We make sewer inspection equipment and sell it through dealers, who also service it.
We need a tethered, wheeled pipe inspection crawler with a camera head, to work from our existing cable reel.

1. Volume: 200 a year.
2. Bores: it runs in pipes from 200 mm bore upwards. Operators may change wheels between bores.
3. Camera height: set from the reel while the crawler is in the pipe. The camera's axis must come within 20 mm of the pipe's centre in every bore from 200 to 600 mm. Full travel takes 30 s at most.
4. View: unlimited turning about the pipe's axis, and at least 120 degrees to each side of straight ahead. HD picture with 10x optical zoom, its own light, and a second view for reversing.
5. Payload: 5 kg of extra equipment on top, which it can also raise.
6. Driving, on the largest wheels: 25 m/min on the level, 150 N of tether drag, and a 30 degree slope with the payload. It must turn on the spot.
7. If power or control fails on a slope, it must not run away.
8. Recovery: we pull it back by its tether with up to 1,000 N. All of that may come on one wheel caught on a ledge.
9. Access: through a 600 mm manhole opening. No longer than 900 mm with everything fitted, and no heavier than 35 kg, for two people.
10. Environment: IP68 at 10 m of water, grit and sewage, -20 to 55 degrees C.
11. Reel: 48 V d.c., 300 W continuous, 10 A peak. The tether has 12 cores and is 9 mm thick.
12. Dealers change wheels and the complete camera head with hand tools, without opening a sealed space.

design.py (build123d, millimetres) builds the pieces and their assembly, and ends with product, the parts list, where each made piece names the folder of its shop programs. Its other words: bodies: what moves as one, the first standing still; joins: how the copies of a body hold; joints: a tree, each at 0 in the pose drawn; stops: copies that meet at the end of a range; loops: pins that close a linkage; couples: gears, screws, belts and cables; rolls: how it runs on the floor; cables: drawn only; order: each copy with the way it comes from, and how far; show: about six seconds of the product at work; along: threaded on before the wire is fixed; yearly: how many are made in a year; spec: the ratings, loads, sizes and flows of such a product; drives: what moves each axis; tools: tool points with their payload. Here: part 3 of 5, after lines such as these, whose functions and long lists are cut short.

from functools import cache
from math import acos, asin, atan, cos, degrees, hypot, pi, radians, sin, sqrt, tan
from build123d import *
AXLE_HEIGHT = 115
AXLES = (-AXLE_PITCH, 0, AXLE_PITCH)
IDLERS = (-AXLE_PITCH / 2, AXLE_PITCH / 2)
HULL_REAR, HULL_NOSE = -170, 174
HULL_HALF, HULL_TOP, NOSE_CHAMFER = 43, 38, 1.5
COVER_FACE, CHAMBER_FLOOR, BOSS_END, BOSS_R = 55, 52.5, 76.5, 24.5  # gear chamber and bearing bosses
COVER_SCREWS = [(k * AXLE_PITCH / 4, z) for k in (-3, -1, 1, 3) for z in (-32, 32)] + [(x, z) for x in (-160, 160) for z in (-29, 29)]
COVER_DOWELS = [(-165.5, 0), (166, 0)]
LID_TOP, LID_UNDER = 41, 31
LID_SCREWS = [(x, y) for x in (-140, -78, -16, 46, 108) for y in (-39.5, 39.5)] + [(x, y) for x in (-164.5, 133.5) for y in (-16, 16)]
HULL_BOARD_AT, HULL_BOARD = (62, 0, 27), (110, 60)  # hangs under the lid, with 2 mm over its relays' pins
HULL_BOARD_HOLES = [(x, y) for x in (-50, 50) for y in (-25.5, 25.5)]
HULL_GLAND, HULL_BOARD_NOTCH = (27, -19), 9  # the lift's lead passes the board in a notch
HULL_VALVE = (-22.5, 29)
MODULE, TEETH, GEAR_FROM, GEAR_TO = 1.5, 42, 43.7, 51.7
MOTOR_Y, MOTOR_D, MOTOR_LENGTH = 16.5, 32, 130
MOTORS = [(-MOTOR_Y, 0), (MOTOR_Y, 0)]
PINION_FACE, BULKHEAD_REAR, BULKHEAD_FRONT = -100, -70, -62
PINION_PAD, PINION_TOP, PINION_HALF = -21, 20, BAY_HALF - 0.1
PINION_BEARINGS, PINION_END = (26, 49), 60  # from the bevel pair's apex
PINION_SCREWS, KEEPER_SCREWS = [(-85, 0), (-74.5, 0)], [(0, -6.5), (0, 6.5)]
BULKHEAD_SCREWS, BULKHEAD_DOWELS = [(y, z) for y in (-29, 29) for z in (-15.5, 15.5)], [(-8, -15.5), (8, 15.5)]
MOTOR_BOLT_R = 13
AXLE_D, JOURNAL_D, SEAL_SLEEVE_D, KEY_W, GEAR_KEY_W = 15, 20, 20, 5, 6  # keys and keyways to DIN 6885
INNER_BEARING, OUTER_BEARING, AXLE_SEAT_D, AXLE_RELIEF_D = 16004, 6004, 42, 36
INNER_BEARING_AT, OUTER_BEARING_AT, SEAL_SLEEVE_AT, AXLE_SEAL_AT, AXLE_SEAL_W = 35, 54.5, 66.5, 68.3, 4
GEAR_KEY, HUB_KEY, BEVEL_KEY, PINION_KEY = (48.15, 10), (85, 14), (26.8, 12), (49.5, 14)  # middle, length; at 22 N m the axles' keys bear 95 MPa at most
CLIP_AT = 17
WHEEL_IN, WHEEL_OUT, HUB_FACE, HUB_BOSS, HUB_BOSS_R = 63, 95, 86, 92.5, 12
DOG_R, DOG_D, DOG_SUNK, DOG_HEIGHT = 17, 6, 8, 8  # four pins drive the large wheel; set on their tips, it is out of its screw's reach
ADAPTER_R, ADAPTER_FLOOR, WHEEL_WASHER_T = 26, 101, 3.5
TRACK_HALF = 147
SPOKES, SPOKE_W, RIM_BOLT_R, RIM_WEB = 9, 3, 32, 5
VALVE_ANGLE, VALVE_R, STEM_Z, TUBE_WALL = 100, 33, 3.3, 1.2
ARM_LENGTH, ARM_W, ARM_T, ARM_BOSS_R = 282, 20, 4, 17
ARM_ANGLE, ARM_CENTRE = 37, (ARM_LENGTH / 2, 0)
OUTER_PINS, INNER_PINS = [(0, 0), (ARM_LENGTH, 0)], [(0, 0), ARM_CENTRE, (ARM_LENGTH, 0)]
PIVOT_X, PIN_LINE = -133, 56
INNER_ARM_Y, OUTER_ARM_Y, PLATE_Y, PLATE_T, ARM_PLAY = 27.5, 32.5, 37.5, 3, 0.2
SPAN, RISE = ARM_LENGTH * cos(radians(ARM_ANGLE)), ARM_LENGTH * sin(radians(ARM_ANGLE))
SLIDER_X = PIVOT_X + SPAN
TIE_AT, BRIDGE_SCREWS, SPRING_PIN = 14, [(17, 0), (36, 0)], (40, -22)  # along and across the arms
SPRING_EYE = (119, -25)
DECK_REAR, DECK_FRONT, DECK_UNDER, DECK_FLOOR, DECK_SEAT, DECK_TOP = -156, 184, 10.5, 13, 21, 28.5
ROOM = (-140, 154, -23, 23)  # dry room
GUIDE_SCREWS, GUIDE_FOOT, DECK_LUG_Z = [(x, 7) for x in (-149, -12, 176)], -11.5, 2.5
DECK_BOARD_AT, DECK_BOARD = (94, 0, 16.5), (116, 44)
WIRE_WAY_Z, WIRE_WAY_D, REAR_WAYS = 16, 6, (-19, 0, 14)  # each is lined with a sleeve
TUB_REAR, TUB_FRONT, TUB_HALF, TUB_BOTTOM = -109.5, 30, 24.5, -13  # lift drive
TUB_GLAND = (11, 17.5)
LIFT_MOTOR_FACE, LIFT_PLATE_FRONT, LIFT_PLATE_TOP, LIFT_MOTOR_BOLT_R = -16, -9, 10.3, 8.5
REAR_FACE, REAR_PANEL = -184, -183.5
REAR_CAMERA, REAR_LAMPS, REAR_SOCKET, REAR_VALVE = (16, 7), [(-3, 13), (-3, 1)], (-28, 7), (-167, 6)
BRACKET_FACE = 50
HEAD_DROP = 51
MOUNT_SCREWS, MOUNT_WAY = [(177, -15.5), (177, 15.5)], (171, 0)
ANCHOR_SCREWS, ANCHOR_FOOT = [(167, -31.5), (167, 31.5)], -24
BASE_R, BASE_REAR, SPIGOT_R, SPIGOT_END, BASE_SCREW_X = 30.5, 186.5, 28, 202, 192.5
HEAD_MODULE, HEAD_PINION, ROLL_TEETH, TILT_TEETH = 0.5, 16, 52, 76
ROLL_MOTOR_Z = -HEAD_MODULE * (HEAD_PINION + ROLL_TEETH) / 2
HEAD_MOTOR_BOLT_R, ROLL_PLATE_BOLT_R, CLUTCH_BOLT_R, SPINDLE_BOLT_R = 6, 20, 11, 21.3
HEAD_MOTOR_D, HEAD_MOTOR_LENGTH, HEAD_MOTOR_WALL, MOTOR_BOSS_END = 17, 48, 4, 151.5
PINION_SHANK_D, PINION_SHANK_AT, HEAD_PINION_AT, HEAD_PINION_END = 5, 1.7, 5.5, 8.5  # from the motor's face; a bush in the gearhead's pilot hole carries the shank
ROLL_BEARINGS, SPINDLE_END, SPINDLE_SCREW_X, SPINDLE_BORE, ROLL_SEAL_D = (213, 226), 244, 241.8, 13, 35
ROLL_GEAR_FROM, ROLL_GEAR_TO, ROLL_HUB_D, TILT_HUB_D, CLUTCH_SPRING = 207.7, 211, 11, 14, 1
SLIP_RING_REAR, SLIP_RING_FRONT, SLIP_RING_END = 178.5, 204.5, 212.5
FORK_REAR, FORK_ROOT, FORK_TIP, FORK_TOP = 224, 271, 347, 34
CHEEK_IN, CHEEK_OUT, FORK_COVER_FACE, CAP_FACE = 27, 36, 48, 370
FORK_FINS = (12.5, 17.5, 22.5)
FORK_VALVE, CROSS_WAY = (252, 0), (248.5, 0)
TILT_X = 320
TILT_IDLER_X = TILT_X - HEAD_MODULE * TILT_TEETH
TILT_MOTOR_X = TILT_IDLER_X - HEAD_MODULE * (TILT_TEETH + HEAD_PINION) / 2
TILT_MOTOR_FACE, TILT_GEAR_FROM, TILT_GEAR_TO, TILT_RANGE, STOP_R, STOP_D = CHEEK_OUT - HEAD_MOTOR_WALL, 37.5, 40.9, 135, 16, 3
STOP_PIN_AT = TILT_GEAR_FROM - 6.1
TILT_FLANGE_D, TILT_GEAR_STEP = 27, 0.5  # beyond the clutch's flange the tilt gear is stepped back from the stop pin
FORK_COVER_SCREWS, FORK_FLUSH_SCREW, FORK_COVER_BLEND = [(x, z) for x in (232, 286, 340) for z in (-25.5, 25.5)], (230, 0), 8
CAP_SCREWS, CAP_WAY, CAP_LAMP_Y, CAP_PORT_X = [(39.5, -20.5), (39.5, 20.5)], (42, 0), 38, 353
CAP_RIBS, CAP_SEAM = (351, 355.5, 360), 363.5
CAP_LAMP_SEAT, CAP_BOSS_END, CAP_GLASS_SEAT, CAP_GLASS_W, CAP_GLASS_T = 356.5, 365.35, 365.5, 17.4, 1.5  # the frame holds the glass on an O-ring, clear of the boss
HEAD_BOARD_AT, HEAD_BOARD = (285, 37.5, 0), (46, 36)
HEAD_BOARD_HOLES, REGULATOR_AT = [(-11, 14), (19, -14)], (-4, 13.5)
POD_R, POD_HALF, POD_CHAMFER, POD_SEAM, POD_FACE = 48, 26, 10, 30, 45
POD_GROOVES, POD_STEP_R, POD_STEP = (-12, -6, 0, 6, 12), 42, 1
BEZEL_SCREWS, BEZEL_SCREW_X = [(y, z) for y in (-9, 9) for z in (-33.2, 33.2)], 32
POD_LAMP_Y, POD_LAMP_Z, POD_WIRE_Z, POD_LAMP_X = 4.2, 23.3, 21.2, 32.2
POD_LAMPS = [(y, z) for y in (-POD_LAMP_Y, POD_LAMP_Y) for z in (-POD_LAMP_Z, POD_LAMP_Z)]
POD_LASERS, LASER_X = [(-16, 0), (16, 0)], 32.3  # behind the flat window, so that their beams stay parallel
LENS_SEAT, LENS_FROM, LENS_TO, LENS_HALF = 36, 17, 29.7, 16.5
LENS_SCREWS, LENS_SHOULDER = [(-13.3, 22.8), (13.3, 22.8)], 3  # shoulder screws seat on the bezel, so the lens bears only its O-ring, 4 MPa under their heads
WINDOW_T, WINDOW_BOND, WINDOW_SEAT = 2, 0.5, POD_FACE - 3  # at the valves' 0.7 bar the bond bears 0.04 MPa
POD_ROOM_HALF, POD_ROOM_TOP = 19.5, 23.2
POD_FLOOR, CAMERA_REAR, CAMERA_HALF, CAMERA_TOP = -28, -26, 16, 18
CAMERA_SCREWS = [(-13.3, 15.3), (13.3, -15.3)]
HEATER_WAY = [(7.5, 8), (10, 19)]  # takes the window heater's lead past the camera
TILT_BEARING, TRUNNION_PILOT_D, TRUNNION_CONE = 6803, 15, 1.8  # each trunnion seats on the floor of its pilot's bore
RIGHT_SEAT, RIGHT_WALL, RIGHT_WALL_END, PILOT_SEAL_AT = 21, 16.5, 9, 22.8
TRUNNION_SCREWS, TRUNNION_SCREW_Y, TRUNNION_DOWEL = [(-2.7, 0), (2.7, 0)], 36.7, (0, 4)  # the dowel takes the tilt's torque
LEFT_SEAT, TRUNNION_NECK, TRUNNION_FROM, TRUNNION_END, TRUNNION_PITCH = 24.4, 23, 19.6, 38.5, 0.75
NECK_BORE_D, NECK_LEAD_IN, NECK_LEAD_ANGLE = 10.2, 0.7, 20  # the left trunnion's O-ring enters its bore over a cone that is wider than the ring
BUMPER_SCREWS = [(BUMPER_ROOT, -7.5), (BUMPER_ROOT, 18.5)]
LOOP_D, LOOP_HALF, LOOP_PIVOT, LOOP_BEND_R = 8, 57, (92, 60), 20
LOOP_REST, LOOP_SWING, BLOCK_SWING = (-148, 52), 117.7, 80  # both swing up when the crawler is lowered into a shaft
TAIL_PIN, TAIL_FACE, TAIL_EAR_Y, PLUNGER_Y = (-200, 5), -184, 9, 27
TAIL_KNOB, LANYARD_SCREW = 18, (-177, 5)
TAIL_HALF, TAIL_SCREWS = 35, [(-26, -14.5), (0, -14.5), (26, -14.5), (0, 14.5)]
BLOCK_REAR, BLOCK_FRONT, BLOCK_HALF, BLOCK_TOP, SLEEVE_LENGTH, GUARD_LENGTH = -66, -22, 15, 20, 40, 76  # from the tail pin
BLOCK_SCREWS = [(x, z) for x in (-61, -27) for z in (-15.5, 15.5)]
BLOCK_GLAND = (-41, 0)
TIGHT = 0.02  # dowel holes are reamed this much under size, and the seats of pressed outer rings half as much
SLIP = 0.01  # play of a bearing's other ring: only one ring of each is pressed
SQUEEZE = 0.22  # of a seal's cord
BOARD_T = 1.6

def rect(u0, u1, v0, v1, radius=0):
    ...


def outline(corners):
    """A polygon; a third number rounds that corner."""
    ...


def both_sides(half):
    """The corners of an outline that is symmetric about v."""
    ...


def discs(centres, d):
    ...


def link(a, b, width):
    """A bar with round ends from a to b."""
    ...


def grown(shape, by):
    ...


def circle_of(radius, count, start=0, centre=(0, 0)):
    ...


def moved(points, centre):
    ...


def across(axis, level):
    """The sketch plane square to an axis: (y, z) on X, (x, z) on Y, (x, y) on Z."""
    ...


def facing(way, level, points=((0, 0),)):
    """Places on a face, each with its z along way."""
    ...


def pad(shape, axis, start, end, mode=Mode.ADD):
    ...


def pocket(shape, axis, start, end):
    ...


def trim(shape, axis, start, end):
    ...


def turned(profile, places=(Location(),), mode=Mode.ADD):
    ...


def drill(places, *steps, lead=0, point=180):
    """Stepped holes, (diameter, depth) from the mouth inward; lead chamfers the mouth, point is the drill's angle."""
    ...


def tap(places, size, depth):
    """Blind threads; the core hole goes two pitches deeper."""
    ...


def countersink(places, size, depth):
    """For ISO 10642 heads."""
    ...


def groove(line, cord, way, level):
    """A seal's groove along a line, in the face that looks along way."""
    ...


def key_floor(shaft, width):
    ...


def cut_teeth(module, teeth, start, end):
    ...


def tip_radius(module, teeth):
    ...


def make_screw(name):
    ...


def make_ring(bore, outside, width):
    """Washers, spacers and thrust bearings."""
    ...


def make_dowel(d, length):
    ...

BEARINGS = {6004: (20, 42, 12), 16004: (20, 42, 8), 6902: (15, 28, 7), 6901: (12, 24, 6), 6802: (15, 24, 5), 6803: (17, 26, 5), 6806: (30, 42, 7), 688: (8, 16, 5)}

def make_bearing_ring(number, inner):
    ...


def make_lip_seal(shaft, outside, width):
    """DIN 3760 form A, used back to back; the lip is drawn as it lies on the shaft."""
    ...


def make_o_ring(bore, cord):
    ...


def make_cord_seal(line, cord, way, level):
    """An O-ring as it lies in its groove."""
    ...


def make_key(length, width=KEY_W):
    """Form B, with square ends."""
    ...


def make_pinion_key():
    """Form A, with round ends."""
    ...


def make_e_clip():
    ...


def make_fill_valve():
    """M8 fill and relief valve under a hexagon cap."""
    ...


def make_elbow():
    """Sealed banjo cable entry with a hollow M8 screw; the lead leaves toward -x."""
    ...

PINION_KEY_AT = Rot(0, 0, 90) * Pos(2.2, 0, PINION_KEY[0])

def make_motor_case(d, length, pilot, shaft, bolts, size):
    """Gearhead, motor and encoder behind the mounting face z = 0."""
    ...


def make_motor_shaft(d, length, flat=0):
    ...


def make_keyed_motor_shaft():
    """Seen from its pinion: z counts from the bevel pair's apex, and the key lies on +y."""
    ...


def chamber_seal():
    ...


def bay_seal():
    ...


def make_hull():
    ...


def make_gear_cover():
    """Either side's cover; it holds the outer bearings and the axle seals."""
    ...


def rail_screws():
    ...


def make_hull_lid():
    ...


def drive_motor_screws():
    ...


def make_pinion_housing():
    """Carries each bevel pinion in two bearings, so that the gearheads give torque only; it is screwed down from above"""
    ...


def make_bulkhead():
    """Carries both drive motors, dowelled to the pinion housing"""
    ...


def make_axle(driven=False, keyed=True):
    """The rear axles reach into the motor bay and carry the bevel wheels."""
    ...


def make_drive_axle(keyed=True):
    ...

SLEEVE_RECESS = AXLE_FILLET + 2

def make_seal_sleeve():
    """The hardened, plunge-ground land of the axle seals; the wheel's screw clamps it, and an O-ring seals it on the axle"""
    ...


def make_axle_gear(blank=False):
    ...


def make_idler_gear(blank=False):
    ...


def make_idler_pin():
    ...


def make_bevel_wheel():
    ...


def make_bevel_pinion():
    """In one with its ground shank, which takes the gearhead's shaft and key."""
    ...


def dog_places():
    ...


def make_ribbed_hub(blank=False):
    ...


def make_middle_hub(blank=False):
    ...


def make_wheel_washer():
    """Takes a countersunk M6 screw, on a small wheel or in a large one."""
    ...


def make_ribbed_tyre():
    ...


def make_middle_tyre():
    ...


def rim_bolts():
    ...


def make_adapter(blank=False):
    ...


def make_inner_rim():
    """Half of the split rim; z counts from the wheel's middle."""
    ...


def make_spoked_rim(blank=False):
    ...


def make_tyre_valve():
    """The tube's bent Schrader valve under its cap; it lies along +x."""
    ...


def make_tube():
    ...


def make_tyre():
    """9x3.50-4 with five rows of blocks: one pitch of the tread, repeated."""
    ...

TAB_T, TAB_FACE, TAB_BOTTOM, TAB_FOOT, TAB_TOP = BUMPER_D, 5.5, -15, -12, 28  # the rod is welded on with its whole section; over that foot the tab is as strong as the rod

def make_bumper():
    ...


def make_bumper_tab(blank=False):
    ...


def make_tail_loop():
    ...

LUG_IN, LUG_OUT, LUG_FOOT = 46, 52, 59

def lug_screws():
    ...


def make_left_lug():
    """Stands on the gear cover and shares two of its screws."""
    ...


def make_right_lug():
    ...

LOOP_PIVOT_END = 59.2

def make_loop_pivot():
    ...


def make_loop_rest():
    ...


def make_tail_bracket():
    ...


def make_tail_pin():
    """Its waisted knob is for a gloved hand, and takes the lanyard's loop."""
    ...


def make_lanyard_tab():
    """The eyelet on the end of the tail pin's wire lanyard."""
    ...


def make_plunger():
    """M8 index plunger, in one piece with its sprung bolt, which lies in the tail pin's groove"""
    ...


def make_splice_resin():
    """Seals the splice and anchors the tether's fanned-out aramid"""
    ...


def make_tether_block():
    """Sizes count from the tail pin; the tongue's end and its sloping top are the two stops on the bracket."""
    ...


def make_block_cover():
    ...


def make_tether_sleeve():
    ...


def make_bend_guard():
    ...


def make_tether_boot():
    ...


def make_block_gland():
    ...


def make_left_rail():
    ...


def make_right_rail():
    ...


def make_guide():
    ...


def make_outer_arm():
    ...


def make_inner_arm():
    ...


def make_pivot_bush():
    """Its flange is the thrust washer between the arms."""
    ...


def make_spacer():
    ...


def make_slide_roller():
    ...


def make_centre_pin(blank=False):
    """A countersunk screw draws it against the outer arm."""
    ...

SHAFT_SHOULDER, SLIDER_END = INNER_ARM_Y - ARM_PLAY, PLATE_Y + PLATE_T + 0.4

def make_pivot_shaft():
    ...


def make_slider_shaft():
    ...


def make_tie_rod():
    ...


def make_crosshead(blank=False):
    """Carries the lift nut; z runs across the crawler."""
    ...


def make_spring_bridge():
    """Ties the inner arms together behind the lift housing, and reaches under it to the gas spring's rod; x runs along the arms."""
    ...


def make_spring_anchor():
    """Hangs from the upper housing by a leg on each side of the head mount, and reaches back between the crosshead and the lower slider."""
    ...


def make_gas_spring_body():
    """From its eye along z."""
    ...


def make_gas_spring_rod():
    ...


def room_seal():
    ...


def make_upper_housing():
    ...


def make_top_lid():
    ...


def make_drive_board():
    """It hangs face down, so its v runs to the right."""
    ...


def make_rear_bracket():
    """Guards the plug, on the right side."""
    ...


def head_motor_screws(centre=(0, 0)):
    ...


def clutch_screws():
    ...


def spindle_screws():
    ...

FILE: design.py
def make_spindle():
    (rear, front), r, bore = ROLL_BEARINGS, (BEARINGS[6806][0] - SLIP) / 2, SPINDLE_BORE / 2
    with BuildPart() as spindle:
        turned([(bore, rear + 0.2, 0.3), (r, rear + 0.2, 0.5), (r, front + 7), (ROLL_SEAL_D / 2 - 1.5, front + 7), (ROLL_SEAL_D / 2, front + 9.6), (ROLL_SEAL_D / 2, SPINDLE_END - 4), (25, SPINDLE_END - 4), (25, SPINDLE_END, 0.3), (7.98, SPINDLE_END),
                (7.98, SPINDLE_END + 2, 0.4), (bore, SPINDLE_END + 2, 0.5)])
        tap(facing("-Z", rear + 0.2, clutch_screws()), 3, 7)
        drill(facing("-Z", SPINDLE_END - 4, spindle_screws()), (6, SPINDLE_SCREW_X - SPINDLE_END + 4), (3.4, 4))
    return spindle.part


def make_roll_spacer():
    """0.02 shorter than the base's shoulder: clamped by the clutch hub, the two bearings are preloaded back to back"""
    length = ROLL_BEARINGS[1] - ROLL_BEARINGS[0] - 7 - 0.02
    with BuildPart() as spacer:
        turned([(15.05, 0), (16.8, 0, 0.2), (16.8, length, 0.2), (15.05, length)])
    return spacer.part


def clutch_hub(d, groove_d, gear_face, way, beyond):
    """The outside of a clutch's hub from the circlip's groove to its end; way points from the gear to the clip."""
    r, clip = d / 2 - 0.01, gear_face + way * (CLUTCH_SPRING + 1)
    return [(r, clip - way * 1.1), (groove_d / 2, clip - way * 1.1), (groove_d / 2, clip), (r, clip), (r, clip + way * beyond, 0.2)]


def make_roll_clutch_hub(blank=False):
    """Clamps the bearings' inner rings and carries the roll gear"""
    hub, face, pilot = clutch_hub(ROLL_HUB_D, 10.5, ROLL_GEAR_FROM, -1, 0.8), ROLL_BEARINGS[0], SPINDLE_BORE / 2 - 0.02
    with BuildPart() as clutch:
        turned([(4, face + 2, 0.3), (pilot, face + 2, 0.3), (pilot, face), (16.8, face), (16.8, ROLL_GEAR_TO), (hub[0][0], ROLL_GEAR_TO), *hub, (4, hub[-1][1], 0.3)])
        if not blank:
            countersink(facing("-Z", ROLL_GEAR_TO, clutch_screws()), 3, face - ROLL_GEAR_TO)
    return clutch.part


def make_clutch_gear(teeth, hub_d, start, end, blank):
    tip = tip_radius(HEAD_MODULE, teeth)
    with BuildPart() as gear:
        turned([(hub_d / 2 + 0.01, start, 0.3), (tip, start), (tip, end), (hub_d / 2 + 0.01, end, 0.3)])
        if not blank:
            cut_teeth(HEAD_MODULE, teeth, start, end)
    return gear.part


def make_roll_gear(blank=False):
    return make_clutch_gear(ROLL_TEETH, ROLL_HUB_D, ROLL_GEAR_FROM, ROLL_GEAR_TO, blank)


def make_tilt_gear(blank=False, hub_d=TILT_HUB_D):
    with BuildPart() as gear:
        add(make_clutch_gear(TILT_TEETH, hub_d, TILT_GEAR_FROM, TILT_GEAR_TO, blank))
        add(Pos(0, 0, TILT_GEAR_FROM) * make_ring(TILT_FLANGE_D, 2 * tip_radius(HEAD_MODULE, TILT_TEETH) + 2, TILT_GEAR_STEP), mode=Mode.SUBTRACT)
    return gear.part


def pinion_bore():
    """For a 3 mm shaft with a flat."""
    return discs([(0, 0)], 3.04) & rect(-2, 1.12, -2, 2)


def make_head_pinion(blank=False):
    """z counts from its motor's face."""
    tip, shank = tip_radius(HEAD_MODULE, HEAD_PINION), PINION_SHANK_D / 2 - 0.02
    with BuildPart() as pinion:
        turned([(1.1, PINION_SHANK_AT), (shank, PINION_SHANK_AT, 0.2), (shank, HEAD_PINION_AT), (tip, HEAD_PINION_AT), (tip, HEAD_PINION_END), (1.1, HEAD_PINION_END)])
        if not blank:
            pocket(pinion_bore(), "Z", PINION_SHANK_AT, HEAD_PINION_END)
            cut_teeth(HEAD_MODULE, HEAD_PINION, HEAD_PINION_AT, HEAD_PINION_END)
    return pinion.part


def make_pinion_bush():
    """Takes the tooth load close under the teeth; z counts from its motor's face."""
    with BuildPart() as bush:
        turned([(PINION_SHANK_D / 2 + 0.01, PINION_SHANK_AT - 0.1), (3.525, PINION_SHANK_AT - 0.1, 0.2), (3.525, HEAD_PINION_AT - 0.2), (PINION_SHANK_D / 2 + 0.01, HEAD_PINION_AT - 0.2, 0.2)])
    return bush.part


def make_slip_ring_case():
    with BuildPart() as case:
        turned([(0, SLIP_RING_REAR), (6.2, SLIP_RING_REAR, 0.5), (6.2, SLIP_RING_FRONT), (2.52, SLIP_RING_FRONT), (2.52, SLIP_RING_REAR + 6), (0, SLIP_RING_REAR + 6)])
    return case.part


def make_slip_ring_rotor():
    with BuildPart() as rotor:
        turned([(0, SLIP_RING_REAR + 6.05), (2.47, SLIP_RING_REAR + 6.05), (2.47, SLIP_RING_END, 0.5), (0, SLIP_RING_END)])
    return rotor.part

def make_rotor_sleeve():
    """Soft and funnelled: it turns the slip ring's rotor without loading its bearings, and lets it pull out."""
    with BuildPart() as sleeve:
        turned([(2.4, ROLL_GEAR_FROM - 2, 1.2), (3.98, ROLL_GEAR_FROM - 2), (3.98, ROLL_GEAR_FROM + 4), (2.4, ROLL_GEAR_FROM + 4)])
    return sleeve.part


def cheek_seal():
    return outline([(234.5, -22, 6), (TILT_X + 22, -22, 21.9), (TILT_X + 22, 22, 21.9), (234.5, 22, 6)])


def head_board_screws():
    return [(HEAD_BOARD_AT[0] + u, -v) for u, v in HEAD_BOARD_HOLES]


def make_fork():
    with BuildPart() as fork:
        pad(outline(both_sides([(CHEEK_OUT - 2, -FORK_TOP), (CHEEK_OUT, 2 - FORK_TOP), (CHEEK_OUT, FORK_TOP - 2), (CHEEK_OUT - 2, FORK_TOP)])), "X", FORK_REAR, FORK_TIP - 0.4)  # the caps seat on the covers alone
        pocket(rect(FORK_ROOT, FORK_TIP + 20, -CHEEK_IN, CHEEK_IN, 8.5), "Z", -FORK_TOP, FORK_TOP)
        for z in (-FORK_TOP, FORK_TOP - 2.5):  # cooling fins
            pocket(Sketch([rect(FORK_REAR - 1, FORK_ROOT + 10, s * y - 1.25, s * y + 1.25).face() for y in FORK_FINS for s in (-1, 1)]), "Z", z, z + 2.5)
        drill(facing("-X", FORK_REAR), (51, SPINDLE_END - FORK_REAR), lead=0.5)
        drill(facing("-X", SPINDLE_END), (18.6, 0.78), (16, 4))
        tap(facing("-X", SPINDLE_END, spindle_screws()), 3, 7)
        pocket(rect(246, TILT_MOTOR_X + 9.5, -11, 11, 6.5), "Y", -TILT_MOTOR_FACE, CHEEK_OUT)
        for way, y in (("+Y", CHEEK_OUT), ("-Y", -CHEEK_OUT)):
            drill(facing(way, y, [(TILT_X, 0)]), (BEARINGS[TILT_BEARING][1] - TIGHT / 2, 5), (23, 8), (18, 9), lead=0.4)
            tap(facing(way, y, FORK_COVER_SCREWS), 2.5, 6.3)
            tap(facing(way, y, [FORK_FLUSH_SCREW]), 3, 6.8)
        drill(facing("-Y", -CHEEK_OUT, [(TILT_MOTOR_X, 0)]), (7.02, 5))
        drill(facing("-Y", -CHEEK_OUT, circle_of(HEAD_MOTOR_BOLT_R, 2, 90, (TILT_MOTOR_X, 0))), (4.1, 1.7), (2.2, 5))
        drill(facing("-Y", -CHEEK_OUT, [CROSS_WAY]), (3, 5))
        tap(facing("-Y", -CHEEK_OUT, [(TILT_IDLER_X, 0)]), 3, 6)
        drill(facing("-Y", -CHEEK_OUT, [(TILT_X - STOP_R, 0)]), (STOP_D - TIGHT, CHEEK_OUT - STOP_PIN_AT), (STOP_D - 0.2, CHEEK_OUT - STOP_PIN_AT + 1))
        tap(facing("+Y", CHEEK_OUT, head_board_screws()), 2, 5.8)
        drill(facing("+Z", FORK_TOP, [FORK_VALVE]), (8, 8), (6.75, 26))
    return fork.part


def make_fork_cover():
    side = FORK_COVER_FACE - CHEEK_OUT - 1
    top = FORK_TOP - 2
    with BuildPart() as cover:
        pad(outline([(CHEEK_OUT, -top), (CHEEK_OUT + 1, -top), (FORK_COVER_FACE, side - top, FORK_COVER_BLEND), (FORK_COVER_FACE, top - side, FORK_COVER_BLEND), (CHEEK_OUT + 1, top), (CHEEK_OUT, top)]), "X", FORK_REAR, FORK_TIP)
        pocket(outline([(FORK_REAR, FORK_COVER_FACE - 3), (FORK_REAR + 3, FORK_COVER_FACE), (FORK_REAR, FORK_COVER_FACE)]), "Z", -top, top)
        pocket(rect(299, 342, -11.5, 11.5, 6), "Y", FORK_COVER_FACE - 0.5, FORK_COVER_FACE)  # label recess
        pocket(grown(cheek_seal(), -1.7), "Y", CHEEK_OUT, FORK_COVER_FACE - 3)
        groove(cheek_seal(), 1.1, "-Y", CHEEK_OUT)
        drill(facing("+Y", FORK_COVER_FACE, FORK_COVER_SCREWS), (5, 7.5), (2.9, 12))
        countersink(facing("+Y", FORK_COVER_FACE, [FORK_FLUSH_SCREW]), 3, 12)
        tap(facing("+X", FORK_TIP, CAP_SCREWS), 3, 7.8)
        drill(facing("+X", FORK_TIP, [CAP_WAY]), (3, 8))
    return cover.part


def cap_section():
    return outline([(CHEEK_IN, -FORK_TOP), (FORK_COVER_FACE - 13, -FORK_TOP), (FORK_COVER_FACE + 0.5, 13.5 - FORK_TOP), (FORK_COVER_FACE + 0.5, FORK_TOP - 13.5), (FORK_COVER_FACE - 13, FORK_TOP), (CHEEK_IN, FORK_TOP)])


def cap_oblong(width):
    return link(*cap_lamps(), width)


def cap_seal():
    return cap_oblong(14.7)


def cap_lamps():
    return [(CAP_LAMP_Y, -7), (CAP_LAMP_Y, 7)]


RIB_W, RIB_DEPTH, RIB_TO, RIB_SAW_D, RIB_RUN_OUT = 2, 1.2, 31, 20, 10.5  # the grooves run out on each side of the purge screw


def make_lamp_cap():
    """The boss round its lamps pilots the frame."""
    saw_y = FORK_COVER_FACE + 0.5 - RIB_DEPTH + RIB_SAW_D / 2
    with BuildPart() as cap:
        pad(cap_section(), "X", FORK_TIP, CAP_SEAM)
        pad(cap_oblong(CAP_GLASS_W), "X", CAP_SEAM, CAP_BOSS_END)
        for side in (-1, 1):
            sawn = rect(RIB_TO, 60, side * RIB_RUN_OUT, side * 40) - Pos(-RIB_DEPTH, 0) * cap_section() + discs([(saw_y, side * RIB_RUN_OUT)], RIB_SAW_D)
            for x in CAP_RIBS:
                pocket(sawn, "X", x - RIB_W / 2, x + RIB_W / 2)
        pocket(cap_oblong(12.1), "X", CAP_LAMP_SEAT, CAP_GLASS_SEAT)
        groove(cap_seal(), 1, "+X", CAP_GLASS_SEAT)
        drill(facing("+X", CAP_SEAM, CAP_SCREWS), (3.4, CAP_SEAM - FORK_TIP))
        drill(facing("-X", FORK_TIP, [CAP_WAY]), (7.6, 1.17), (3, 11))
        drill(facing("+Y", FORK_COVER_FACE + 0.5, [(CAP_PORT_X, 0)]), (8, RIB_DEPTH + 0.3), (4, 6.2), (3.3, 9))  # purge port
    return cap.part


def make_cap_frame():
    """Seats on the cap, so that only the O-ring presses the glass on its lip."""
    bevel = CAP_FACE - CAP_SEAM - 0.5
    with BuildPart() as frame:
        pad(cap_section(), "X", CAP_SEAM, CAP_FACE)
        chamfer(frame.faces().sort_by(Axis.X)[-1].edges().sort_by(Axis.Y)[-3:], 0.8)
        for side in (-1, 1):
            pocket(outline([(CAP_FACE - bevel, side * FORK_TOP), (CAP_FACE, side * FORK_TOP), (CAP_FACE, side * (FORK_TOP - bevel))]), "Y", CHEEK_IN, FORK_COVER_FACE + 1)
        pocket(cap_oblong(14.4), "X", CAP_SEAM, CAP_FACE)
        chamfer(frame.faces().sort_by(Axis.X)[-1].inner_wires()[0].edges(), 1.2)
        pocket(cap_oblong(CAP_GLASS_W + 0.2), "X", CAP_SEAM, CAP_GLASS_SEAT + CAP_GLASS_T)
        countersink(facing("+X", CAP_FACE, CAP_SCREWS), 3, CAP_FACE - CAP_SEAM)
    return frame.part


def make_cap_glass():
    with BuildPart() as glass:
        pad(cap_oblong(CAP_GLASS_W), "X", CAP_GLASS_SEAT, CAP_GLASS_SEAT + CAP_GLASS_T)
    return glass.part


def pod_profile():
    return [(0, -POD_HALF), (POD_R, -POD_HALF, POD_CHAMFER), (POD_R, POD_HALF, POD_CHAMFER), (0, POD_HALF)]


def pod_seal():
    return grown(rect(-POD_ROOM_HALF, POD_ROOM_HALF, -POD_ROOM_TOP, POD_ROOM_TOP, 5.7), 1.8)


def make_pod(blank=False):
    """z is the tilt axis and points to the left; the camera looks along x."""
    with BuildPart() as pod:
        turned(pod_profile())
        for z in (POD_R + POD_HALF - POD_CHAMFER - POD_STEP_R - POD_STEP, POD_STEP_R - POD_R - POD_HALF + POD_CHAMFER):  # a step runs round each bevel
            add(Pos(0, 0, z) * make_ring(2 * POD_STEP_R, 2 * POD_R, POD_STEP), mode=Mode.SUBTRACT)
        for z in POD_GROOVES:
            add(Pos(0, 0, z - 1.25) * make_ring(2 * POD_R - 3, 2 * POD_R + 2, 2.5), mode=Mode.SUBTRACT)
        drill(facing("+Z", POD_HALF), (TRUNNION_PILOT_D, POD_HALF - LEFT_SEAT), (NECK_BORE_D, POD_HALF - TRUNNION_NECK), (10, 8.5), (10 - TRUNNION_PITCH, 10), lead=0.3)
        turned([(0, 0), (NECK_BORE_D / 2 + NECK_LEAD_IN * tan(radians(NECK_LEAD_ANGLE)), 0), (NECK_BORE_D / 2, -NECK_LEAD_IN), (0, -NECK_LEAD_IN)], facing("+Z", LEFT_SEAT), Mode.SUBTRACT)
        turned([(0, 0), (TRUNNION_PILOT_D / 2 + 0.5, 0), (TRUNNION_PILOT_D / 2, -0.9), (TRUNNION_PILOT_D / 2, RIGHT_SEAT - POD_HALF), (0, RIGHT_SEAT - POD_HALF)], facing("-Z", -POD_HALF), Mode.SUBTRACT)
        if not blank:
            pocket(rect(POD_SEAM, 60, -60, 60), "Z", -POD_HALF, POD_HALF)
            pocket(rect(-POD_ROOM_TOP, POD_ROOM_TOP, -POD_ROOM_HALF, POD_ROOM_HALF, 5.7), "X", RIGHT_WALL_END, POD_SEAM)
            pocket(rect(-POD_ROOM_TOP, POD_ROOM_TOP, -RIGHT_WALL, POD_ROOM_HALF, 5.7), "X", POD_FLOOR, RIGHT_WALL_END)
            groove(Rot(0, 0, 90) * pod_seal(), 1.1, "+X", POD_SEAM)
            tap(facing("+X", POD_SEAM, [(v, u) for u, v in BEZEL_SCREWS]), 2.5, 6.8)
            drill(facing("-Z", -RIGHT_SEAT, TRUNNION_SCREWS), (2.5, 6))
            drill(facing("-Z", -RIGHT_SEAT, [TRUNNION_DOWEL]), (3 - TIGHT, 6))
    return pod.part


def pod_window(more=0):
    return rect(-20.5 - more, 20.5 + more, -14.5 - more, 14.5 + more, 5 + more)


def lens_port():
    return rect(-11.5, 11.5, -11, 11, 3.2)


def make_bezel():
    with BuildPart() as bezel:
        turned(pod_profile(), facing("+Y", 0))
        trim(rect(POD_SEAM, POD_FACE, -37, 37), "Y", -POD_HALF, POD_HALF)
        pad(rect(-22.5, 22.5, -LENS_FROM, LENS_FROM, 7), "X", POD_SEAM, POD_FACE)
        pocket(pod_window(WINDOW_BOND), "X", WINDOW_SEAT, POD_FACE)
        pocket(lens_port(), "X", POD_SEAM, POD_FACE)
        for side in (-1, 1):  # a lip is left outside each lens, to guard its edge
            pocket(rect(-POD_HALF, POD_HALF, side * LENS_FROM, side * LENS_TO), "X", LENS_SEAT, POD_FACE)
            tap(facing("+X", LENS_SEAT, [(y, side * z) for y, z in LENS_SCREWS]), 2, 3.7)
            drill(facing("-X", POD_SEAM, [(y, side * POD_WIRE_Z) for y in (-POD_LAMP_Y, POD_LAMP_Y)]), (2.5, 3))
        drill(facing("+X", LENS_SEAT, POD_LAMPS), (7.1, LENS_SEAT - POD_LAMP_X))
        pocket(link(*HEATER_WAY, 3.2), "X", POD_SEAM, POD_SEAM + 1.6)
        drill(facing("-X", POD_SEAM, POD_LASERS), (4.05, 13))
        drill(facing("+X", POD_FACE, BEZEL_SCREWS), (5, POD_FACE - BEZEL_SCREW_X), (2.9, POD_FACE - POD_SEAM))
        tap(facing("-X", POD_SEAM, CAMERA_SCREWS), 2, 4.7)
    return bezel.part


def lens_seal():
    return link((-POD_LAMP_Y, POD_LAMP_Z), (POD_LAMP_Y, POD_LAMP_Z), 9.6)


def make_pod_lens():
    """Covers two lamps, 0.3 under the pod's round; two shoulder screws hold it on an O-ring."""
    with BuildPart() as lens:
        pad(discs([(0, 0)], 2 * POD_R - 0.6) & rect(LENS_SEAT, POD_FACE, LENS_FROM + 0.1, LENS_TO - 0.2), "Y", -LENS_HALF, LENS_HALF)
        groove(lens_seal(), 1, "-X", LENS_SEAT)
        for y, z in LENS_SCREWS:
            pocket(link((y, z), (2 * y, z), 5.6), "X", LENS_SEAT + LENS_SHOULDER - 0.03, POD_FACE)
        drill(facing("+X", POD_FACE, LENS_SCREWS), (3.4, POD_FACE - LENS_SEAT))
    return lens.part


def make_pod_window():
    with BuildPart() as window:
        pad(pod_window(), "X", WINDOW_SEAT + WINDOW_BOND, WINDOW_SEAT + WINDOW_BOND + WINDOW_T)
    return window.part


def make_window_bond():
    """Lies under the window and round its edge, thick enough to flex from -20 to 70 degrees; it leaves the lasers clear."""
    with BuildPart() as bond:
        pad(pod_window(WINDOW_BOND) - lens_port() - discs(POD_LASERS, 5), "X", WINDOW_SEAT, WINDOW_SEAT + WINDOW_BOND + WINDOW_T)
        add(make_pod_window(), mode=Mode.SUBTRACT)
    return bond.part


def make_zoom_camera():
    """Fixed from behind by two corners of its front plate; its sockets are on the left side."""
    with BuildPart() as camera:
        pad(rect(-CAMERA_HALF, CAMERA_HALF, -CAMERA_TOP, CAMERA_TOP, 3), "X", CAMERA_REAR, POD_SEAM)
        pocket(Sketch([link((y, z), (1.2 * y, 1.2 * z), 6).face() for y, z in CAMERA_SCREWS]), "X", CAMERA_REAR, POD_SEAM - 2)
        pad(rect(CAMERA_HALF, CAMERA_HALF + 3, -6, 6), "X", CAMERA_REAR + 2, CAMERA_REAR + 10)
        turned([(0, POD_SEAM), (10.5, POD_SEAM), (10.5, 40), (9, 40), (7, 37), (0, 38)], facing("+X", 0))
        drill(facing("+X", POD_SEAM, CAMERA_SCREWS), (2.2, 2))
    return camera.part


TRUNNION_R, PILOT_R = (BEARINGS[TILT_BEARING][0] - SLIP) / 2, TRUNNION_PILOT_D / 2 - 0.02


def trunnion_journal():
    """From the pod's side to the flange that meets the bearing's inner ring."""
    return [(PILOT_R, POD_HALF), (TRUNNION_R, POD_HALF + TRUNNION_CONE), (TRUNNION_R, CHEEK_OUT + 0.05), (10, CHEEK_OUT + 0.05)]


def stop_flange():
    """The tilt clutch's flange, with a tab that meets the stop pin at each end of the range."""
    half = radians(180 - TILT_RANGE - degrees(asin((STOP_D / 2 + 0.01) / STOP_R)))
    tab = outline([(0, 0), (30, -30 * tan(half)), (30, 30 * tan(half))]) & discs([(0, 0)], 2 * STOP_R + STOP_D)
    with BuildSketch() as flange:
        add([discs([(0, 0)], TILT_FLANGE_D), tab])
        fillet(flange.vertices().filter_by(lambda v: v.X > 0 and hypot(v.X, v.Y) < 14), 1.6)
    return flange.sketch


def make_tilt_shaft(blank=False):
    """The right trunnion, in one with the tilt clutch's flange and hub; z runs outward."""
    hub, tip, back = clutch_hub(TILT_HUB_D, 13.4, TILT_GEAR_TO, 1, 1.2), STOP_R + STOP_D / 2, CHEEK_OUT + 0.3
    root = TRUNNION_PILOT_D / 2 - (1 - SQUEEZE)
    with BuildPart() as shaft:
        turned([(0, RIGHT_SEAT), (PILOT_R, RIGHT_SEAT, 0.3), (PILOT_R, PILOT_SEAL_AT), (root, PILOT_SEAL_AT), (root, PILOT_SEAL_AT + 1.4), (PILOT_R, PILOT_SEAL_AT + 1.4), *trunnion_journal(), (10, back), (tip, back),
                (tip, TILT_GEAR_FROM), (hub[0][0], TILT_GEAR_FROM), *hub, (5.5, hub[-1][1]), (5.5, TRUNNION_SCREW_Y), (0, TRUNNION_SCREW_Y)])
        if not blank:
            pocket(discs([(0, 0)], 2 * tip + 2) - stop_flange(), "Z", back, TILT_GEAR_FROM)
            drill(facing("+Z", TRUNNION_SCREW_Y, TRUNNION_SCREWS), (2.7, 16))
            drill(facing("-Z", RIGHT_SEAT, [(TRUNNION_DOWEL[0], -TRUNNION_DOWEL[1])]), (3.02, 4), (2.8, 5))
    return shaft.part


def make_tilt_idler(blank=False):
    tip = tip_radius(HEAD_MODULE, TILT_TEETH)
    with BuildPart() as gear:
        turned([(2.01, CHEEK_OUT + 0.05, 0.3), (5, CHEEK_OUT + 0.05), (5, TILT_GEAR_FROM), (tip, TILT_GEAR_FROM), (tip, TILT_GEAR_TO), (2.01, TILT_GEAR_TO, 0.3)])
        if not blank:
            cut_teeth(HEAD_MODULE, TILT_TEETH, TILT_GEAR_FROM, TILT_GEAR_TO)
    return gear.part


def make_hollow_trunnion(blank=False):
    """The left trunnion, M10 x 0.75, with an O-ring on its neck; the pod's leads are fixed in it, and leave by its flared ends."""
    neck = NECK_BORE_D / 2 - (1 - SQUEEZE)
    with BuildPart() as trunnion:
        turned([(3, TRUNNION_FROM, 0.8), (5, TRUNNION_FROM, 0.5), (5, TRUNNION_NECK), (neck, TRUNNION_NECK), (neck, LEFT_SEAT), (PILOT_R, LEFT_SEAT, 0.2), *trunnion_journal(), (10, TRUNNION_END, 0.3), (3, TRUNNION_END, 1.5)])
        if not blank:
            drill(facing("+Z", TRUNNION_END, circle_of(7, 2)), (2.5, 2))  # for a pin spanner
    return trunnion.part


# Frames of the links, as the crawler stands
HULL = Pos(0, 0, AXLE_HEIGHT)
DECK = HULL * Pos(0, 0, PIN_LINE + RISE)
HEAD = DECK * Pos(0, 0, -HEAD_DROP)
POD = HEAD * Pos(TILT_X, 0, 0)
OUTER_ARMS = HULL * Location((PIVOT_X, 0, PIN_LINE), (0, -ARM_ANGLE, 0))
INNER_ARMS = DECK * Location((PIVOT_X, 0, 0), (0, ARM_ANGLE, 0))
CROSSHEAD = DECK * Pos(SLIDER_X, 0, 0)
SLIDER = HULL * Pos(SLIDER_X, 0, PIN_LINE)
LOOP = HULL * Pos(LOOP_PIVOT[0], 0, LOOP_PIVOT[1])
BLOCK = HULL * Pos(TAIL_PIN[0], 0, TAIL_PIN[1])
FLIP = Rot(180, 0, 0)
SPRING_FRONT, SPRING_REAR = (DECK * Pos(SPRING_EYE[0], 0, SPRING_EYE[1])).position, (INNER_ARMS * Pos(SPRING_PIN[0], 0, SPRING_PIN[1])).position
SPRING_WAY = (SPRING_REAR - SPRING_FRONT).normalized()


def sides(frame, y, points=((0, 0),)):
    """Places on the right side, then on the left, each with its z outward."""
    return [frame * at for at in facing("-Y", -y, points) + facing("+Y", y, points)]


def on(frame, way, level, points=((0, 0),)):
    return [frame * at for at in facing(way, level, points)]


def up(places, z):
    return [at * Pos(0, 0, z) for at in places]


# Axles from the rear on the right side, then on the left; the rear keys point up
AXLE_AT = [at * Rot(0, 0, turn) for at, turn in zip(sides(HULL, 0, [(x, 0) for x in AXLES]), (90, 90, 270, 270, 270, 90))]
REAR_AXLES, OTHER_AXLES, MIDDLE_AXLES = AXLE_AT[::3], [AXLE_AT[k] for k in (1, 2, 4, 5)], AXLE_AT[1::3]
END_AXLES = [AXLE_AT[k] for k in (0, 2, 3, 5)]
ADAPTER_AT = [at * Rot(0, 0, -90) for at in END_AXLES]
RIM_AT, WASHER_AT = up(ADAPTER_AT, TRACK_HALF), up(END_AXLES, ADAPTER_FLOOR) + up(MIDDLE_AXLES, HUB_BOSS)
VALVE_AT = [at * Rot(0, 0, VALVE_ANGLE) for at in RIM_AT]
IDLER_AT = sides(HULL, 0, [(x, 0) for x in IDLERS])
MOTOR_AT = on(HULL, "-X", BULKHEAD_FRONT, MOTORS)
PINION_AT = [at * Rot(0, 0, turn) for at, turn in zip(on(HULL, "+X", AXLES[0], MOTORS), (180, 0))]
ROLL_AXIS, LIFT_AXIS = on(HEAD, "+X", 0)[0], on(DECK, "+X", 0)[0] * Rot(0, 0, 90)
ROLL_MOTOR_AT, TILT_MOTOR_AT = on(HEAD, "+X", SPIGOT_END, [(0, ROLL_MOTOR_Z)])[0], on(HEAD, "-Y", -TILT_MOTOR_FACE, [(TILT_MOTOR_X, 0)])[0] * Rot(0, 0, 90)
HEAD_MOTORS, HEAD_PINIONS = [ROLL_MOTOR_AT, TILT_MOTOR_AT], [ROLL_MOTOR_AT * Rot(0, 0, 180 / HEAD_PINION), TILT_MOTOR_AT]
CONNECTOR_AT = on(DECK, "+Z", DECK_UNDER, [MOUNT_WAY])[0]
LIFT_MOTOR_AT = LIFT_AXIS * Pos(0, 0, LIFT_MOTOR_FACE)
CHEEKS, LENSES = [HEAD * FLIP, HEAD], [POD * FLIP, POD]
ROLL_CLUTCH_AT, TILT_CLUTCH_AT = on(HEAD, "-X", ROLL_GEAR_FROM)[0], on(POD, "-Y", -TILT_GEAR_TO)[0]
PLUG_AT = on(DECK, "-X", REAR_FACE, [REAR_SOCKET])[0]
SLEEVE_AT = on(BLOCK, "-X", BLOCK_REAR)[0]
DRIVE_PCB, DECK_PCB, HEAD_PCB = HULL * Pos(HULL_BOARD_AT) * FLIP, DECK * Pos(DECK_BOARD_AT), on(HEAD, "+Y", HEAD_BOARD_AT[1], [(HEAD_BOARD_AT[0], 0)])[0]
SHARED_SCREWS = lug_screws()

SCREWS = {  # all set with medium thread lock; the wheel screws are tightened to 3 N m
    "Cover screw": "ISO4762 M4x14", "Lug screw": "ISO10642 M4x20", "Hull lid screw": "ISO10642 M3x10", "Bulkhead screw": "ISO4762 M4x16", "Drive motor screw": "ISO4762 M3x10",
    "Pinion housing screw": "ISO4762 M6x50", "Keeper screw": "ISO7380 M5x8", "Drive board screw": "ISO4762 M3x8", "Wheel screw": "ISO10642 M6x20", "Lanyard screw": "ISO7380 M4x8",
    "Rim bolt": "ISO4762 M6x20", "Bumper screw": "DIN7984 M5x14", "Loop screw": "ISO7380 M5x14", "Loop rest screw": "ISO7380 M4x10", "Tail screw": "ISO4762 M5x16",
    "Block screw": "ISO7380 M3x8", "Rail screw": "ISO7380 M4x8", "Pivot screw": "ISO7380 M5x10", "Slider screw": "ISO7380 M5x10", "Tie screw": "ISO10642 M4x12", "Centre screw": "ISO10642 M5x10",
    "Guide screw": "ISO7380 M4x10", "Bracket screw": "ISO4762 M4x14", "Bracket pivot screw": "ISO4762 M5x14", "Top lid screw": "ISO4762 M3x10", "Lift housing screw": "ISO7380 M4x10",
    "Lift plate screw": "ISO4762 M3x16", "Lift motor screw": "ISO4762 M2x8", "Coupling set screw": "ISO4026 M4x5", "Deck board screw": "ISO4762 M2.5x5",
    "Rear block screw": "ISO4762 M3x25", "Lamp housing screw": "ISO4762 M3x12", "Lamp plate screw": "ISO4762 M2.5x8", "Mount screw": "ISO4762 M5x30", "Anchor screw": "ISO4762 M5x35",
    "Base screw": "ISO10642 M3x8", "Roll plate screw": "ISO7380 M3x10", "Head motor screw": "ISO4762 M2x6", "Clutch hub screw": "ISO10642 M3x8", "Spindle screw": "ISO7380 M3x8",
    "Fork cover screw": "ISO4762 M2.5x10", "Fork flush screw": "ISO10642 M3x18", "Cap screw": "ISO10642 M3x30", "Head board screw": "ISO4762 M2x8", "Trunnion screw": "ISO4762 M2.5x20",
    "Bezel screw": "ISO7380 M2.5x8", "Camera screw": "ISO4762 M2x6", "Connector screw": "ISO4762 M2x6",
}


def screws(name, places):
    return copies(make_screw(SCREWS[name]), places)


def copies(piece, places):
    return [at * piece for at in places]


def inner_rings(number, places):
    return copies(make_bearing_ring(number, True), places)


def outer_rings(number, places):
    return copies(make_bearing_ring(number, False), places)


def each(frames, way, level, points=((0, 0),)):
    return [at for frame in frames for at in on(frame, way, level, points)]


if __name__ == "__main__":
    head_motor, head_shaft, head_pinion = make_motor_case(HEAD_MOTOR_D, HEAD_MOTOR_LENGTH, 7, 3, head_motor_screws(), 2), make_motor_shaft(3, HEAD_PINION_END, 0.4), make_head_pinion()
    assembly = Compound(children=[
        HULL * make_hull(),  # Hull-1
        HULL * make_hull_lid(),  # Hull lid-1
        HULL * make_cord_seal(bay_seal(), 1.5, "+Z", HULL_TOP),  # Hull lid seal-1
        *screws("Hull lid screw", on(HULL, "+Z", LID_TOP, LID_SCREWS)),  # Hull lid screw
        *copies(make_gear_cover(), [HULL * FLIP, HULL]),  # Gear cover
        *copies(make_cord_seal(chamber_seal(), 1.5, "-Y", HULL_HALF), [HULL * FLIP, HULL]),  # Gear cover seal
        *screws("Cover screw", sides(HULL, COVER_FACE - 3.5, [p for p in COVER_SCREWS if p not in SHARED_SCREWS])),  # Cover screw
        *copies(make_dowel(4, 10), sides(HULL, HULL_HALF - 6, COVER_DOWELS)),  # Cover dowel
        *copies(make_fill_valve(), on(HULL, "-X", HULL_REAR, [HULL_VALVE]) + on(DECK, "+Y", PLATE_Y, [REAR_VALVE])),  # Fill valve
        *copies(make_elbow(), on(HULL, "+Z", LID_TOP, [HULL_GLAND]) + on(DECK, "-Z", TUB_BOTTOM, [TUB_GLAND])),  # Cable entry
        DRIVE_PCB * make_drive_board(),  # Drive board-1
        *screws("Drive board screw", on(HULL, "-Z", HULL_BOARD_AT[2] - BOARD_T, moved(HULL_BOARD_HOLES, HULL_BOARD_AT))),  # Drive board screw
        HULL * make_pinion_housing(),  # Pinion housing-1
        *screws("Pinion housing screw", on(HULL, "+Z", PINION_TOP, PINION_SCREWS)),  # Pinion housing screw
        *screws("Keeper screw", on(HULL, "-X", PINION_FACE, KEEPER_SCREWS)),  # Keeper screw
        *copies(make_dowel(3, 10), on(HULL, "+X", BULKHEAD_REAR - 5, BULKHEAD_DOWELS)),  # Bulkhead dowel
        HULL * make_bulkhead(),  # Bulkhead-1
        *screws("Bulkhead screw", on(HULL, "+X", BULKHEAD_FRONT, BULKHEAD_SCREWS)),  # Bulkhead screw
        *copies(make_motor_case(MOTOR_D, MOTOR_LENGTH, 17, 8, circle_of(MOTOR_BOLT_R, 4, 45), 3), MOTOR_AT),  # Drive motor
        *copies(make_keyed_motor_shaft(), PINION_AT),  # Drive motor shaft
        *copies(make_pinion_key(), [at * PINION_KEY_AT for at in PINION_AT]),  # Pinion key
        *screws("Drive motor screw", on(HULL, "-X", BULKHEAD_REAR + 3.2, drive_motor_screws())),  # Drive motor screw
        *copies(make_bevel_pinion(), PINION_AT),  # Bevel pinion
        *inner_rings(6902, up(PINION_AT, PINION_BEARINGS[0])),  # Pinion bearing inner ring
        *outer_rings(6902, up(PINION_AT, PINION_BEARINGS[0])),  # Pinion bearing outer ring
        *copies(make_ring(15.05, 18, 16), up(PINION_AT, PINION_BEARINGS[0] + 7)),  # Pinion spacer
        *inner_rings(6802, up(PINION_AT, PINION_BEARINGS[1])),  # Shank bearing inner ring
        *outer_rings(6802, up(PINION_AT, PINION_BEARINGS[1])),  # Shank bearing outer ring
        *copies(make_bevel_wheel(), up(REAR_AXLES, MOTOR_Y)),  # Bevel wheel
        *copies(make_e_clip(), up(REAR_AXLES, CLIP_AT + 0.03)),  # Bevel clip
        *copies(make_drive_axle(), REAR_AXLES),  # Drive axle
        *copies(make_axle(), OTHER_AXLES),  # Axle
        *copies(make_key(GEAR_KEY[1], GEAR_KEY_W), [at * Pos(key_floor(JOURNAL_D, GEAR_KEY_W), 0, GEAR_KEY[0]) for at in AXLE_AT]),  # Gear key
        *copies(make_key(BEVEL_KEY[1]), [at * Pos(key_floor(AXLE_D, KEY_W), 0, BEVEL_KEY[0]) for at in REAR_AXLES]),  # Bevel key
        *copies(make_key(HUB_KEY[1]), [at * Pos(key_floor(AXLE_D, KEY_W), 0, HUB_KEY[0]) for at in AXLE_AT]),  # Hub key
        *copies(make_axle_gear(), AXLE_AT),  # Axle gear

        *inner_rings(INNER_BEARING, up(AXLE_AT, INNER_BEARING_AT)),  # Hull bearing inner ring
        *outer_rings(INNER_BEARING, up(AXLE_AT, INNER_BEARING_AT)),  # Hull bearing outer ring
        *inner_rings(OUTER_BEARING, up(AXLE_AT, OUTER_BEARING_AT)),  # Wheel bearing inner ring
        *outer_rings(OUTER_BEARING, up(AXLE_AT, OUTER_BEARING_AT)),  # Wheel bearing outer ring
        *copies(make_seal_sleeve(), AXLE_AT),  # Seal sleeve
        *copies(make_o_ring(14.6, 1.5), up(AXLE_AT, SEAL_SLEEVE_AT + SLEEVE_RECESS - 1)),  # Sleeve O-ring
        *copies(make_lip_seal(SEAL_SLEEVE_D, 30, AXLE_SEAL_W), [at * FLIP for at in up(AXLE_AT, AXLE_SEAL_AT + AXLE_SEAL_W)] + up(AXLE_AT, AXLE_SEAL_AT + AXLE_SEAL_W)),  # Axle seal
        *copies(make_idler_pin(), IDLER_AT),  # Idler pin
        *copies(make_idler_gear(), IDLER_AT),  # Idler gear
        *inner_rings(6901, up(IDLER_AT, GEAR_TO - 6)),  # Idler bearing inner ring
        *outer_rings(6901, up(IDLER_AT, GEAR_TO - 6)),  # Idler bearing outer ring
        *copies(make_ribbed_hub(), END_AXLES),  # Ribbed wheel hub
        *copies(make_ribbed_tyre(), END_AXLES),  # Ribbed tyre
        *copies(make_middle_hub(), MIDDLE_AXLES),  # Middle wheel hub
        *copies(make_middle_tyre(), MIDDLE_AXLES),  # Middle tyre
        *copies(make_dowel(DOG_D, DOG_SUNK + DOG_HEIGHT), each(AXLE_AT, "+Z", HUB_FACE - DOG_SUNK, dog_places())),  # Drive dog
        *copies(make_wheel_washer(), WASHER_AT),  # Wheel washer
        *screws("Wheel screw", up(WASHER_AT, WHEEL_WASHER_T)),  # Wheel screw
        *copies(make_adapter(), ADAPTER_AT),  # Wheel adapter
        *copies(make_inner_rim(), RIM_AT),  # Inner rim
        *copies(make_spoked_rim(), RIM_AT),  # Spoked rim
        *copies(make_tyre(), RIM_AT),  # Tyre
        *copies(make_tube(), VALVE_AT),  # Tube
        *copies(make_tyre_valve(), VALVE_AT),  # Tyre valve
        *screws("Rim bolt", each(RIM_AT, "+Z", RIM_WEB - 1, rim_bolts())),  # Rim bolt
        HULL * make_bumper(),  # Bumper-1
        *copies(make_bumper_tab(), on(HULL, "+X", HULL_NOSE, [(s * BUMPER_SCREWS[0][0], 0) for s in (-1, 1)])),  # Bumper tab
        *screws("Bumper screw", on(HULL, "+X", HULL_NOSE + TAB_FACE, both_sides(BUMPER_SCREWS))),  # Bumper screw
        HULL * make_right_lug(),  # Right lug-1
        HULL * make_left_lug(),  # Left lug-1
        *screws("Lug screw", sides(HULL, LUG_FOOT, SHARED_SCREWS)),  # Lug screw
        LOOP * make_tail_loop(),  # Tail loop-1
        *copies(make_loop_pivot(), sides(LOOP, 0)),  # Loop pivot
        *copies(make_ring(5.3, 15, 1.2), sides(LOOP, LOOP_PIVOT_END)),  # Loop washer
        *screws("Loop screw", sides(LOOP, LOOP_PIVOT_END + 1.2)),  # Loop screw
        *copies(make_loop_rest(), sides(HULL, 0, [LOOP_REST])),  # Loop rest
        *screws("Loop rest screw", [at * FLIP for at in sides(HULL, PLATE_Y, [LOOP_REST])]),  # Loop rest screw
        HULL * make_tail_bracket(),  # Tail bracket-1
        *screws("Tail screw", on(HULL, "-X", TAIL_FACE + 6, TAIL_SCREWS)),  # Tail screw
        on(BLOCK, "+Y", 0)[0] * make_tail_pin(),  # Tail pin-1
        *screws("Lanyard screw", on(HULL, "-Y", -TAIL_HALF - 1, [LANYARD_SCREW])),  # Lanyard screw
        on(HULL, "-Y", -TAIL_HALF, [LANYARD_SCREW])[0] * make_lanyard_tab(),  # Lanyard tab-1
        HULL * Pos(TAIL_PIN[0], PLUNGER_Y, 21) * make_plunger(),  # Index plunger-1
        BLOCK * make_tether_block(),  # Tether block-1
        BLOCK * make_splice_resin(),  # Splice resin-1
        BLOCK * across("Y", BLOCK_HALF + PLATE_T).location * make_block_cover(),  # Block cover-1
        *screws("Block screw", on(BLOCK, "+Y", BLOCK_HALF + PLATE_T, BLOCK_SCREWS)),  # Block screw
        on(BLOCK, "-Y", -BLOCK_HALF, [BLOCK_GLAND])[0] * make_block_gland(),  # Block gland-1
        SLEEVE_AT * make_tether_sleeve(),  # Tether sleeve-1
        SLEEVE_AT * make_tether_boot(),  # Tether boot-1
        SLEEVE_AT * make_bend_guard(),  # Bend guard-1
        HULL * make_right_rail(),  # Right rail-1
        HULL * make_left_rail(),  # Left rail-1
        *screws("Rail screw", on(HULL, "+Z", LID_TOP + PLATE_T, rail_screws())),  # Rail screw
        *copies(make_outer_arm(), sides(OUTER_ARMS, OUTER_ARM_Y)),  # Outer arm
        *copies(make_inner_arm(), sides(INNER_ARMS, INNER_ARM_Y)),  # Inner arm
        *copies(make_pivot_bush(), sides(OUTER_ARMS, OUTER_ARM_Y, OUTER_PINS) + sides(INNER_ARMS, INNER_ARM_Y, INNER_PINS)),  # Pivot bush
        *copies(make_centre_pin(), sides(OUTER_ARMS, 0, [ARM_CENTRE])),  # Centre pin
        *screws("Centre screw", sides(OUTER_ARMS, OUTER_ARM_Y + ARM_T, [ARM_CENTRE])),  # Centre screw
        *copies(make_pivot_shaft(), on(HULL, "+Y", 0, [(PIVOT_X, PIN_LINE)]) + on(DECK, "+Y", 0, [(PIVOT_X, 0)])),  # Pivot shaft
        *copies(make_spacer(), sides(HULL, INNER_ARM_Y + 0.05, [(PIVOT_X, PIN_LINE)]) + sides(DECK, OUTER_ARM_Y + 0.05, [(PIVOT_X, 0)]) + sides(SLIDER, OUTER_ARM_Y + 0.05)),  # Spacer
        *copies(make_ring(5.3, 10, 1), sides(HULL, PLATE_Y + PLATE_T, [(PIVOT_X, PIN_LINE)]) + on(DECK, "+Y", PLATE_Y + PLATE_T, [(PIVOT_X, 0)])),  # Pivot washer
        *screws("Pivot screw", sides(HULL, PLATE_Y + PLATE_T + 1, [(PIVOT_X, PIN_LINE)]) + on(DECK, "+Y", PLATE_Y + PLATE_T + 1, [(PIVOT_X, 0)])),  # Pivot screw
        on(SLIDER, "+Y", 0)[0] * make_slider_shaft(),  # Slider shaft-1
        on(CROSSHEAD, "+Y", 0)[0] * make_crosshead(),  # Crosshead-1
        *copies(make_slide_roller(), sides(SLIDER, PLATE_Y + 0.1) + sides(CROSSHEAD, PLATE_Y + 0.1)),  # Slide roller
        *copies(make_ring(5.3, 15, 1.2), sides(SLIDER, SLIDER_END) + sides(CROSSHEAD, SLIDER_END)),  # Slider washer
        *screws("Slider screw", sides(SLIDER, SLIDER_END + 1.2) + sides(CROSSHEAD, SLIDER_END + 1.2)),  # Slider screw
        on(OUTER_ARMS, "+Y", 0, [(TIE_AT, 0)])[0] * make_tie_rod(),  # Tie rod-1
        INNER_ARMS * make_spring_bridge(),  # Spring bridge-1
        *screws("Tie screw", sides(OUTER_ARMS, OUTER_ARM_Y + ARM_T, [(TIE_AT, 0)]) + sides(INNER_ARMS, INNER_ARM_Y + ARM_T, BRIDGE_SCREWS)),  # Tie screw
        Plane(SPRING_FRONT, x_dir=Vector(0, 1, 0).cross(SPRING_WAY), z_dir=SPRING_WAY).location * make_gas_spring_body(),  # Gas spring cylinder-1
        Plane(SPRING_REAR, x_dir=Vector(0, 1, 0).cross(SPRING_WAY), z_dir=-SPRING_WAY).location * make_gas_spring_rod(),  # Gas spring rod-1
        *copies(make_dowel(6, 20), on(DECK, "+Y", -10, [SPRING_EYE]) + on(INNER_ARMS, "+Y", -10, [SPRING_PIN])),  # Spring pin
        DECK * make_spring_anchor(),  # Spring anchor-1
        *screws("Anchor screw", on(DECK, "-Z", ANCHOR_FOOT, ANCHOR_SCREWS)),  # Anchor screw
        DECK * make_upper_housing(),  # Upper housing-1
        *copies(make_ring(5, WIRE_WAY_D - 0.1, 16), on(DECK, "+X", DECK_REAR, [(y, WIRE_WAY_Z + 0.2) for y in REAR_WAYS])),  # Way sleeve
        on(DECK, "+X", ROOM[1], [(0, WIRE_WAY_Z)])[0] * make_ring(5, WIRE_WAY_D - 0.1, 10),  # Front way sleeve-1
        *copies(make_guide(), [DECK * across("Y", y).location for y in (-PLATE_Y, PLATE_Y + PLATE_T)]),  # Guide
        *screws("Guide screw", sides(DECK, PLATE_Y + PLATE_T, GUIDE_SCREWS)[1:]),  # Guide screw
        DECK * make_rear_bracket(),  # Rear bracket-1
        *screws("Bracket screw", on(DECK, "-Y", 4.5 - BRACKET_FACE, GUIDE_SCREWS[:1])),  # Bracket screw
        *screws("Bracket pivot screw", on(DECK, "-Y", 5.5 - BRACKET_FACE, [(PIVOT_X, 0)])),  # Bracket pivot screw
        DECK * make_top_lid(),  # Top lid-1
        DECK * make_cord_seal(room_seal(), 1.5, "-Z", DECK_SEAT),  # Top lid seal-1
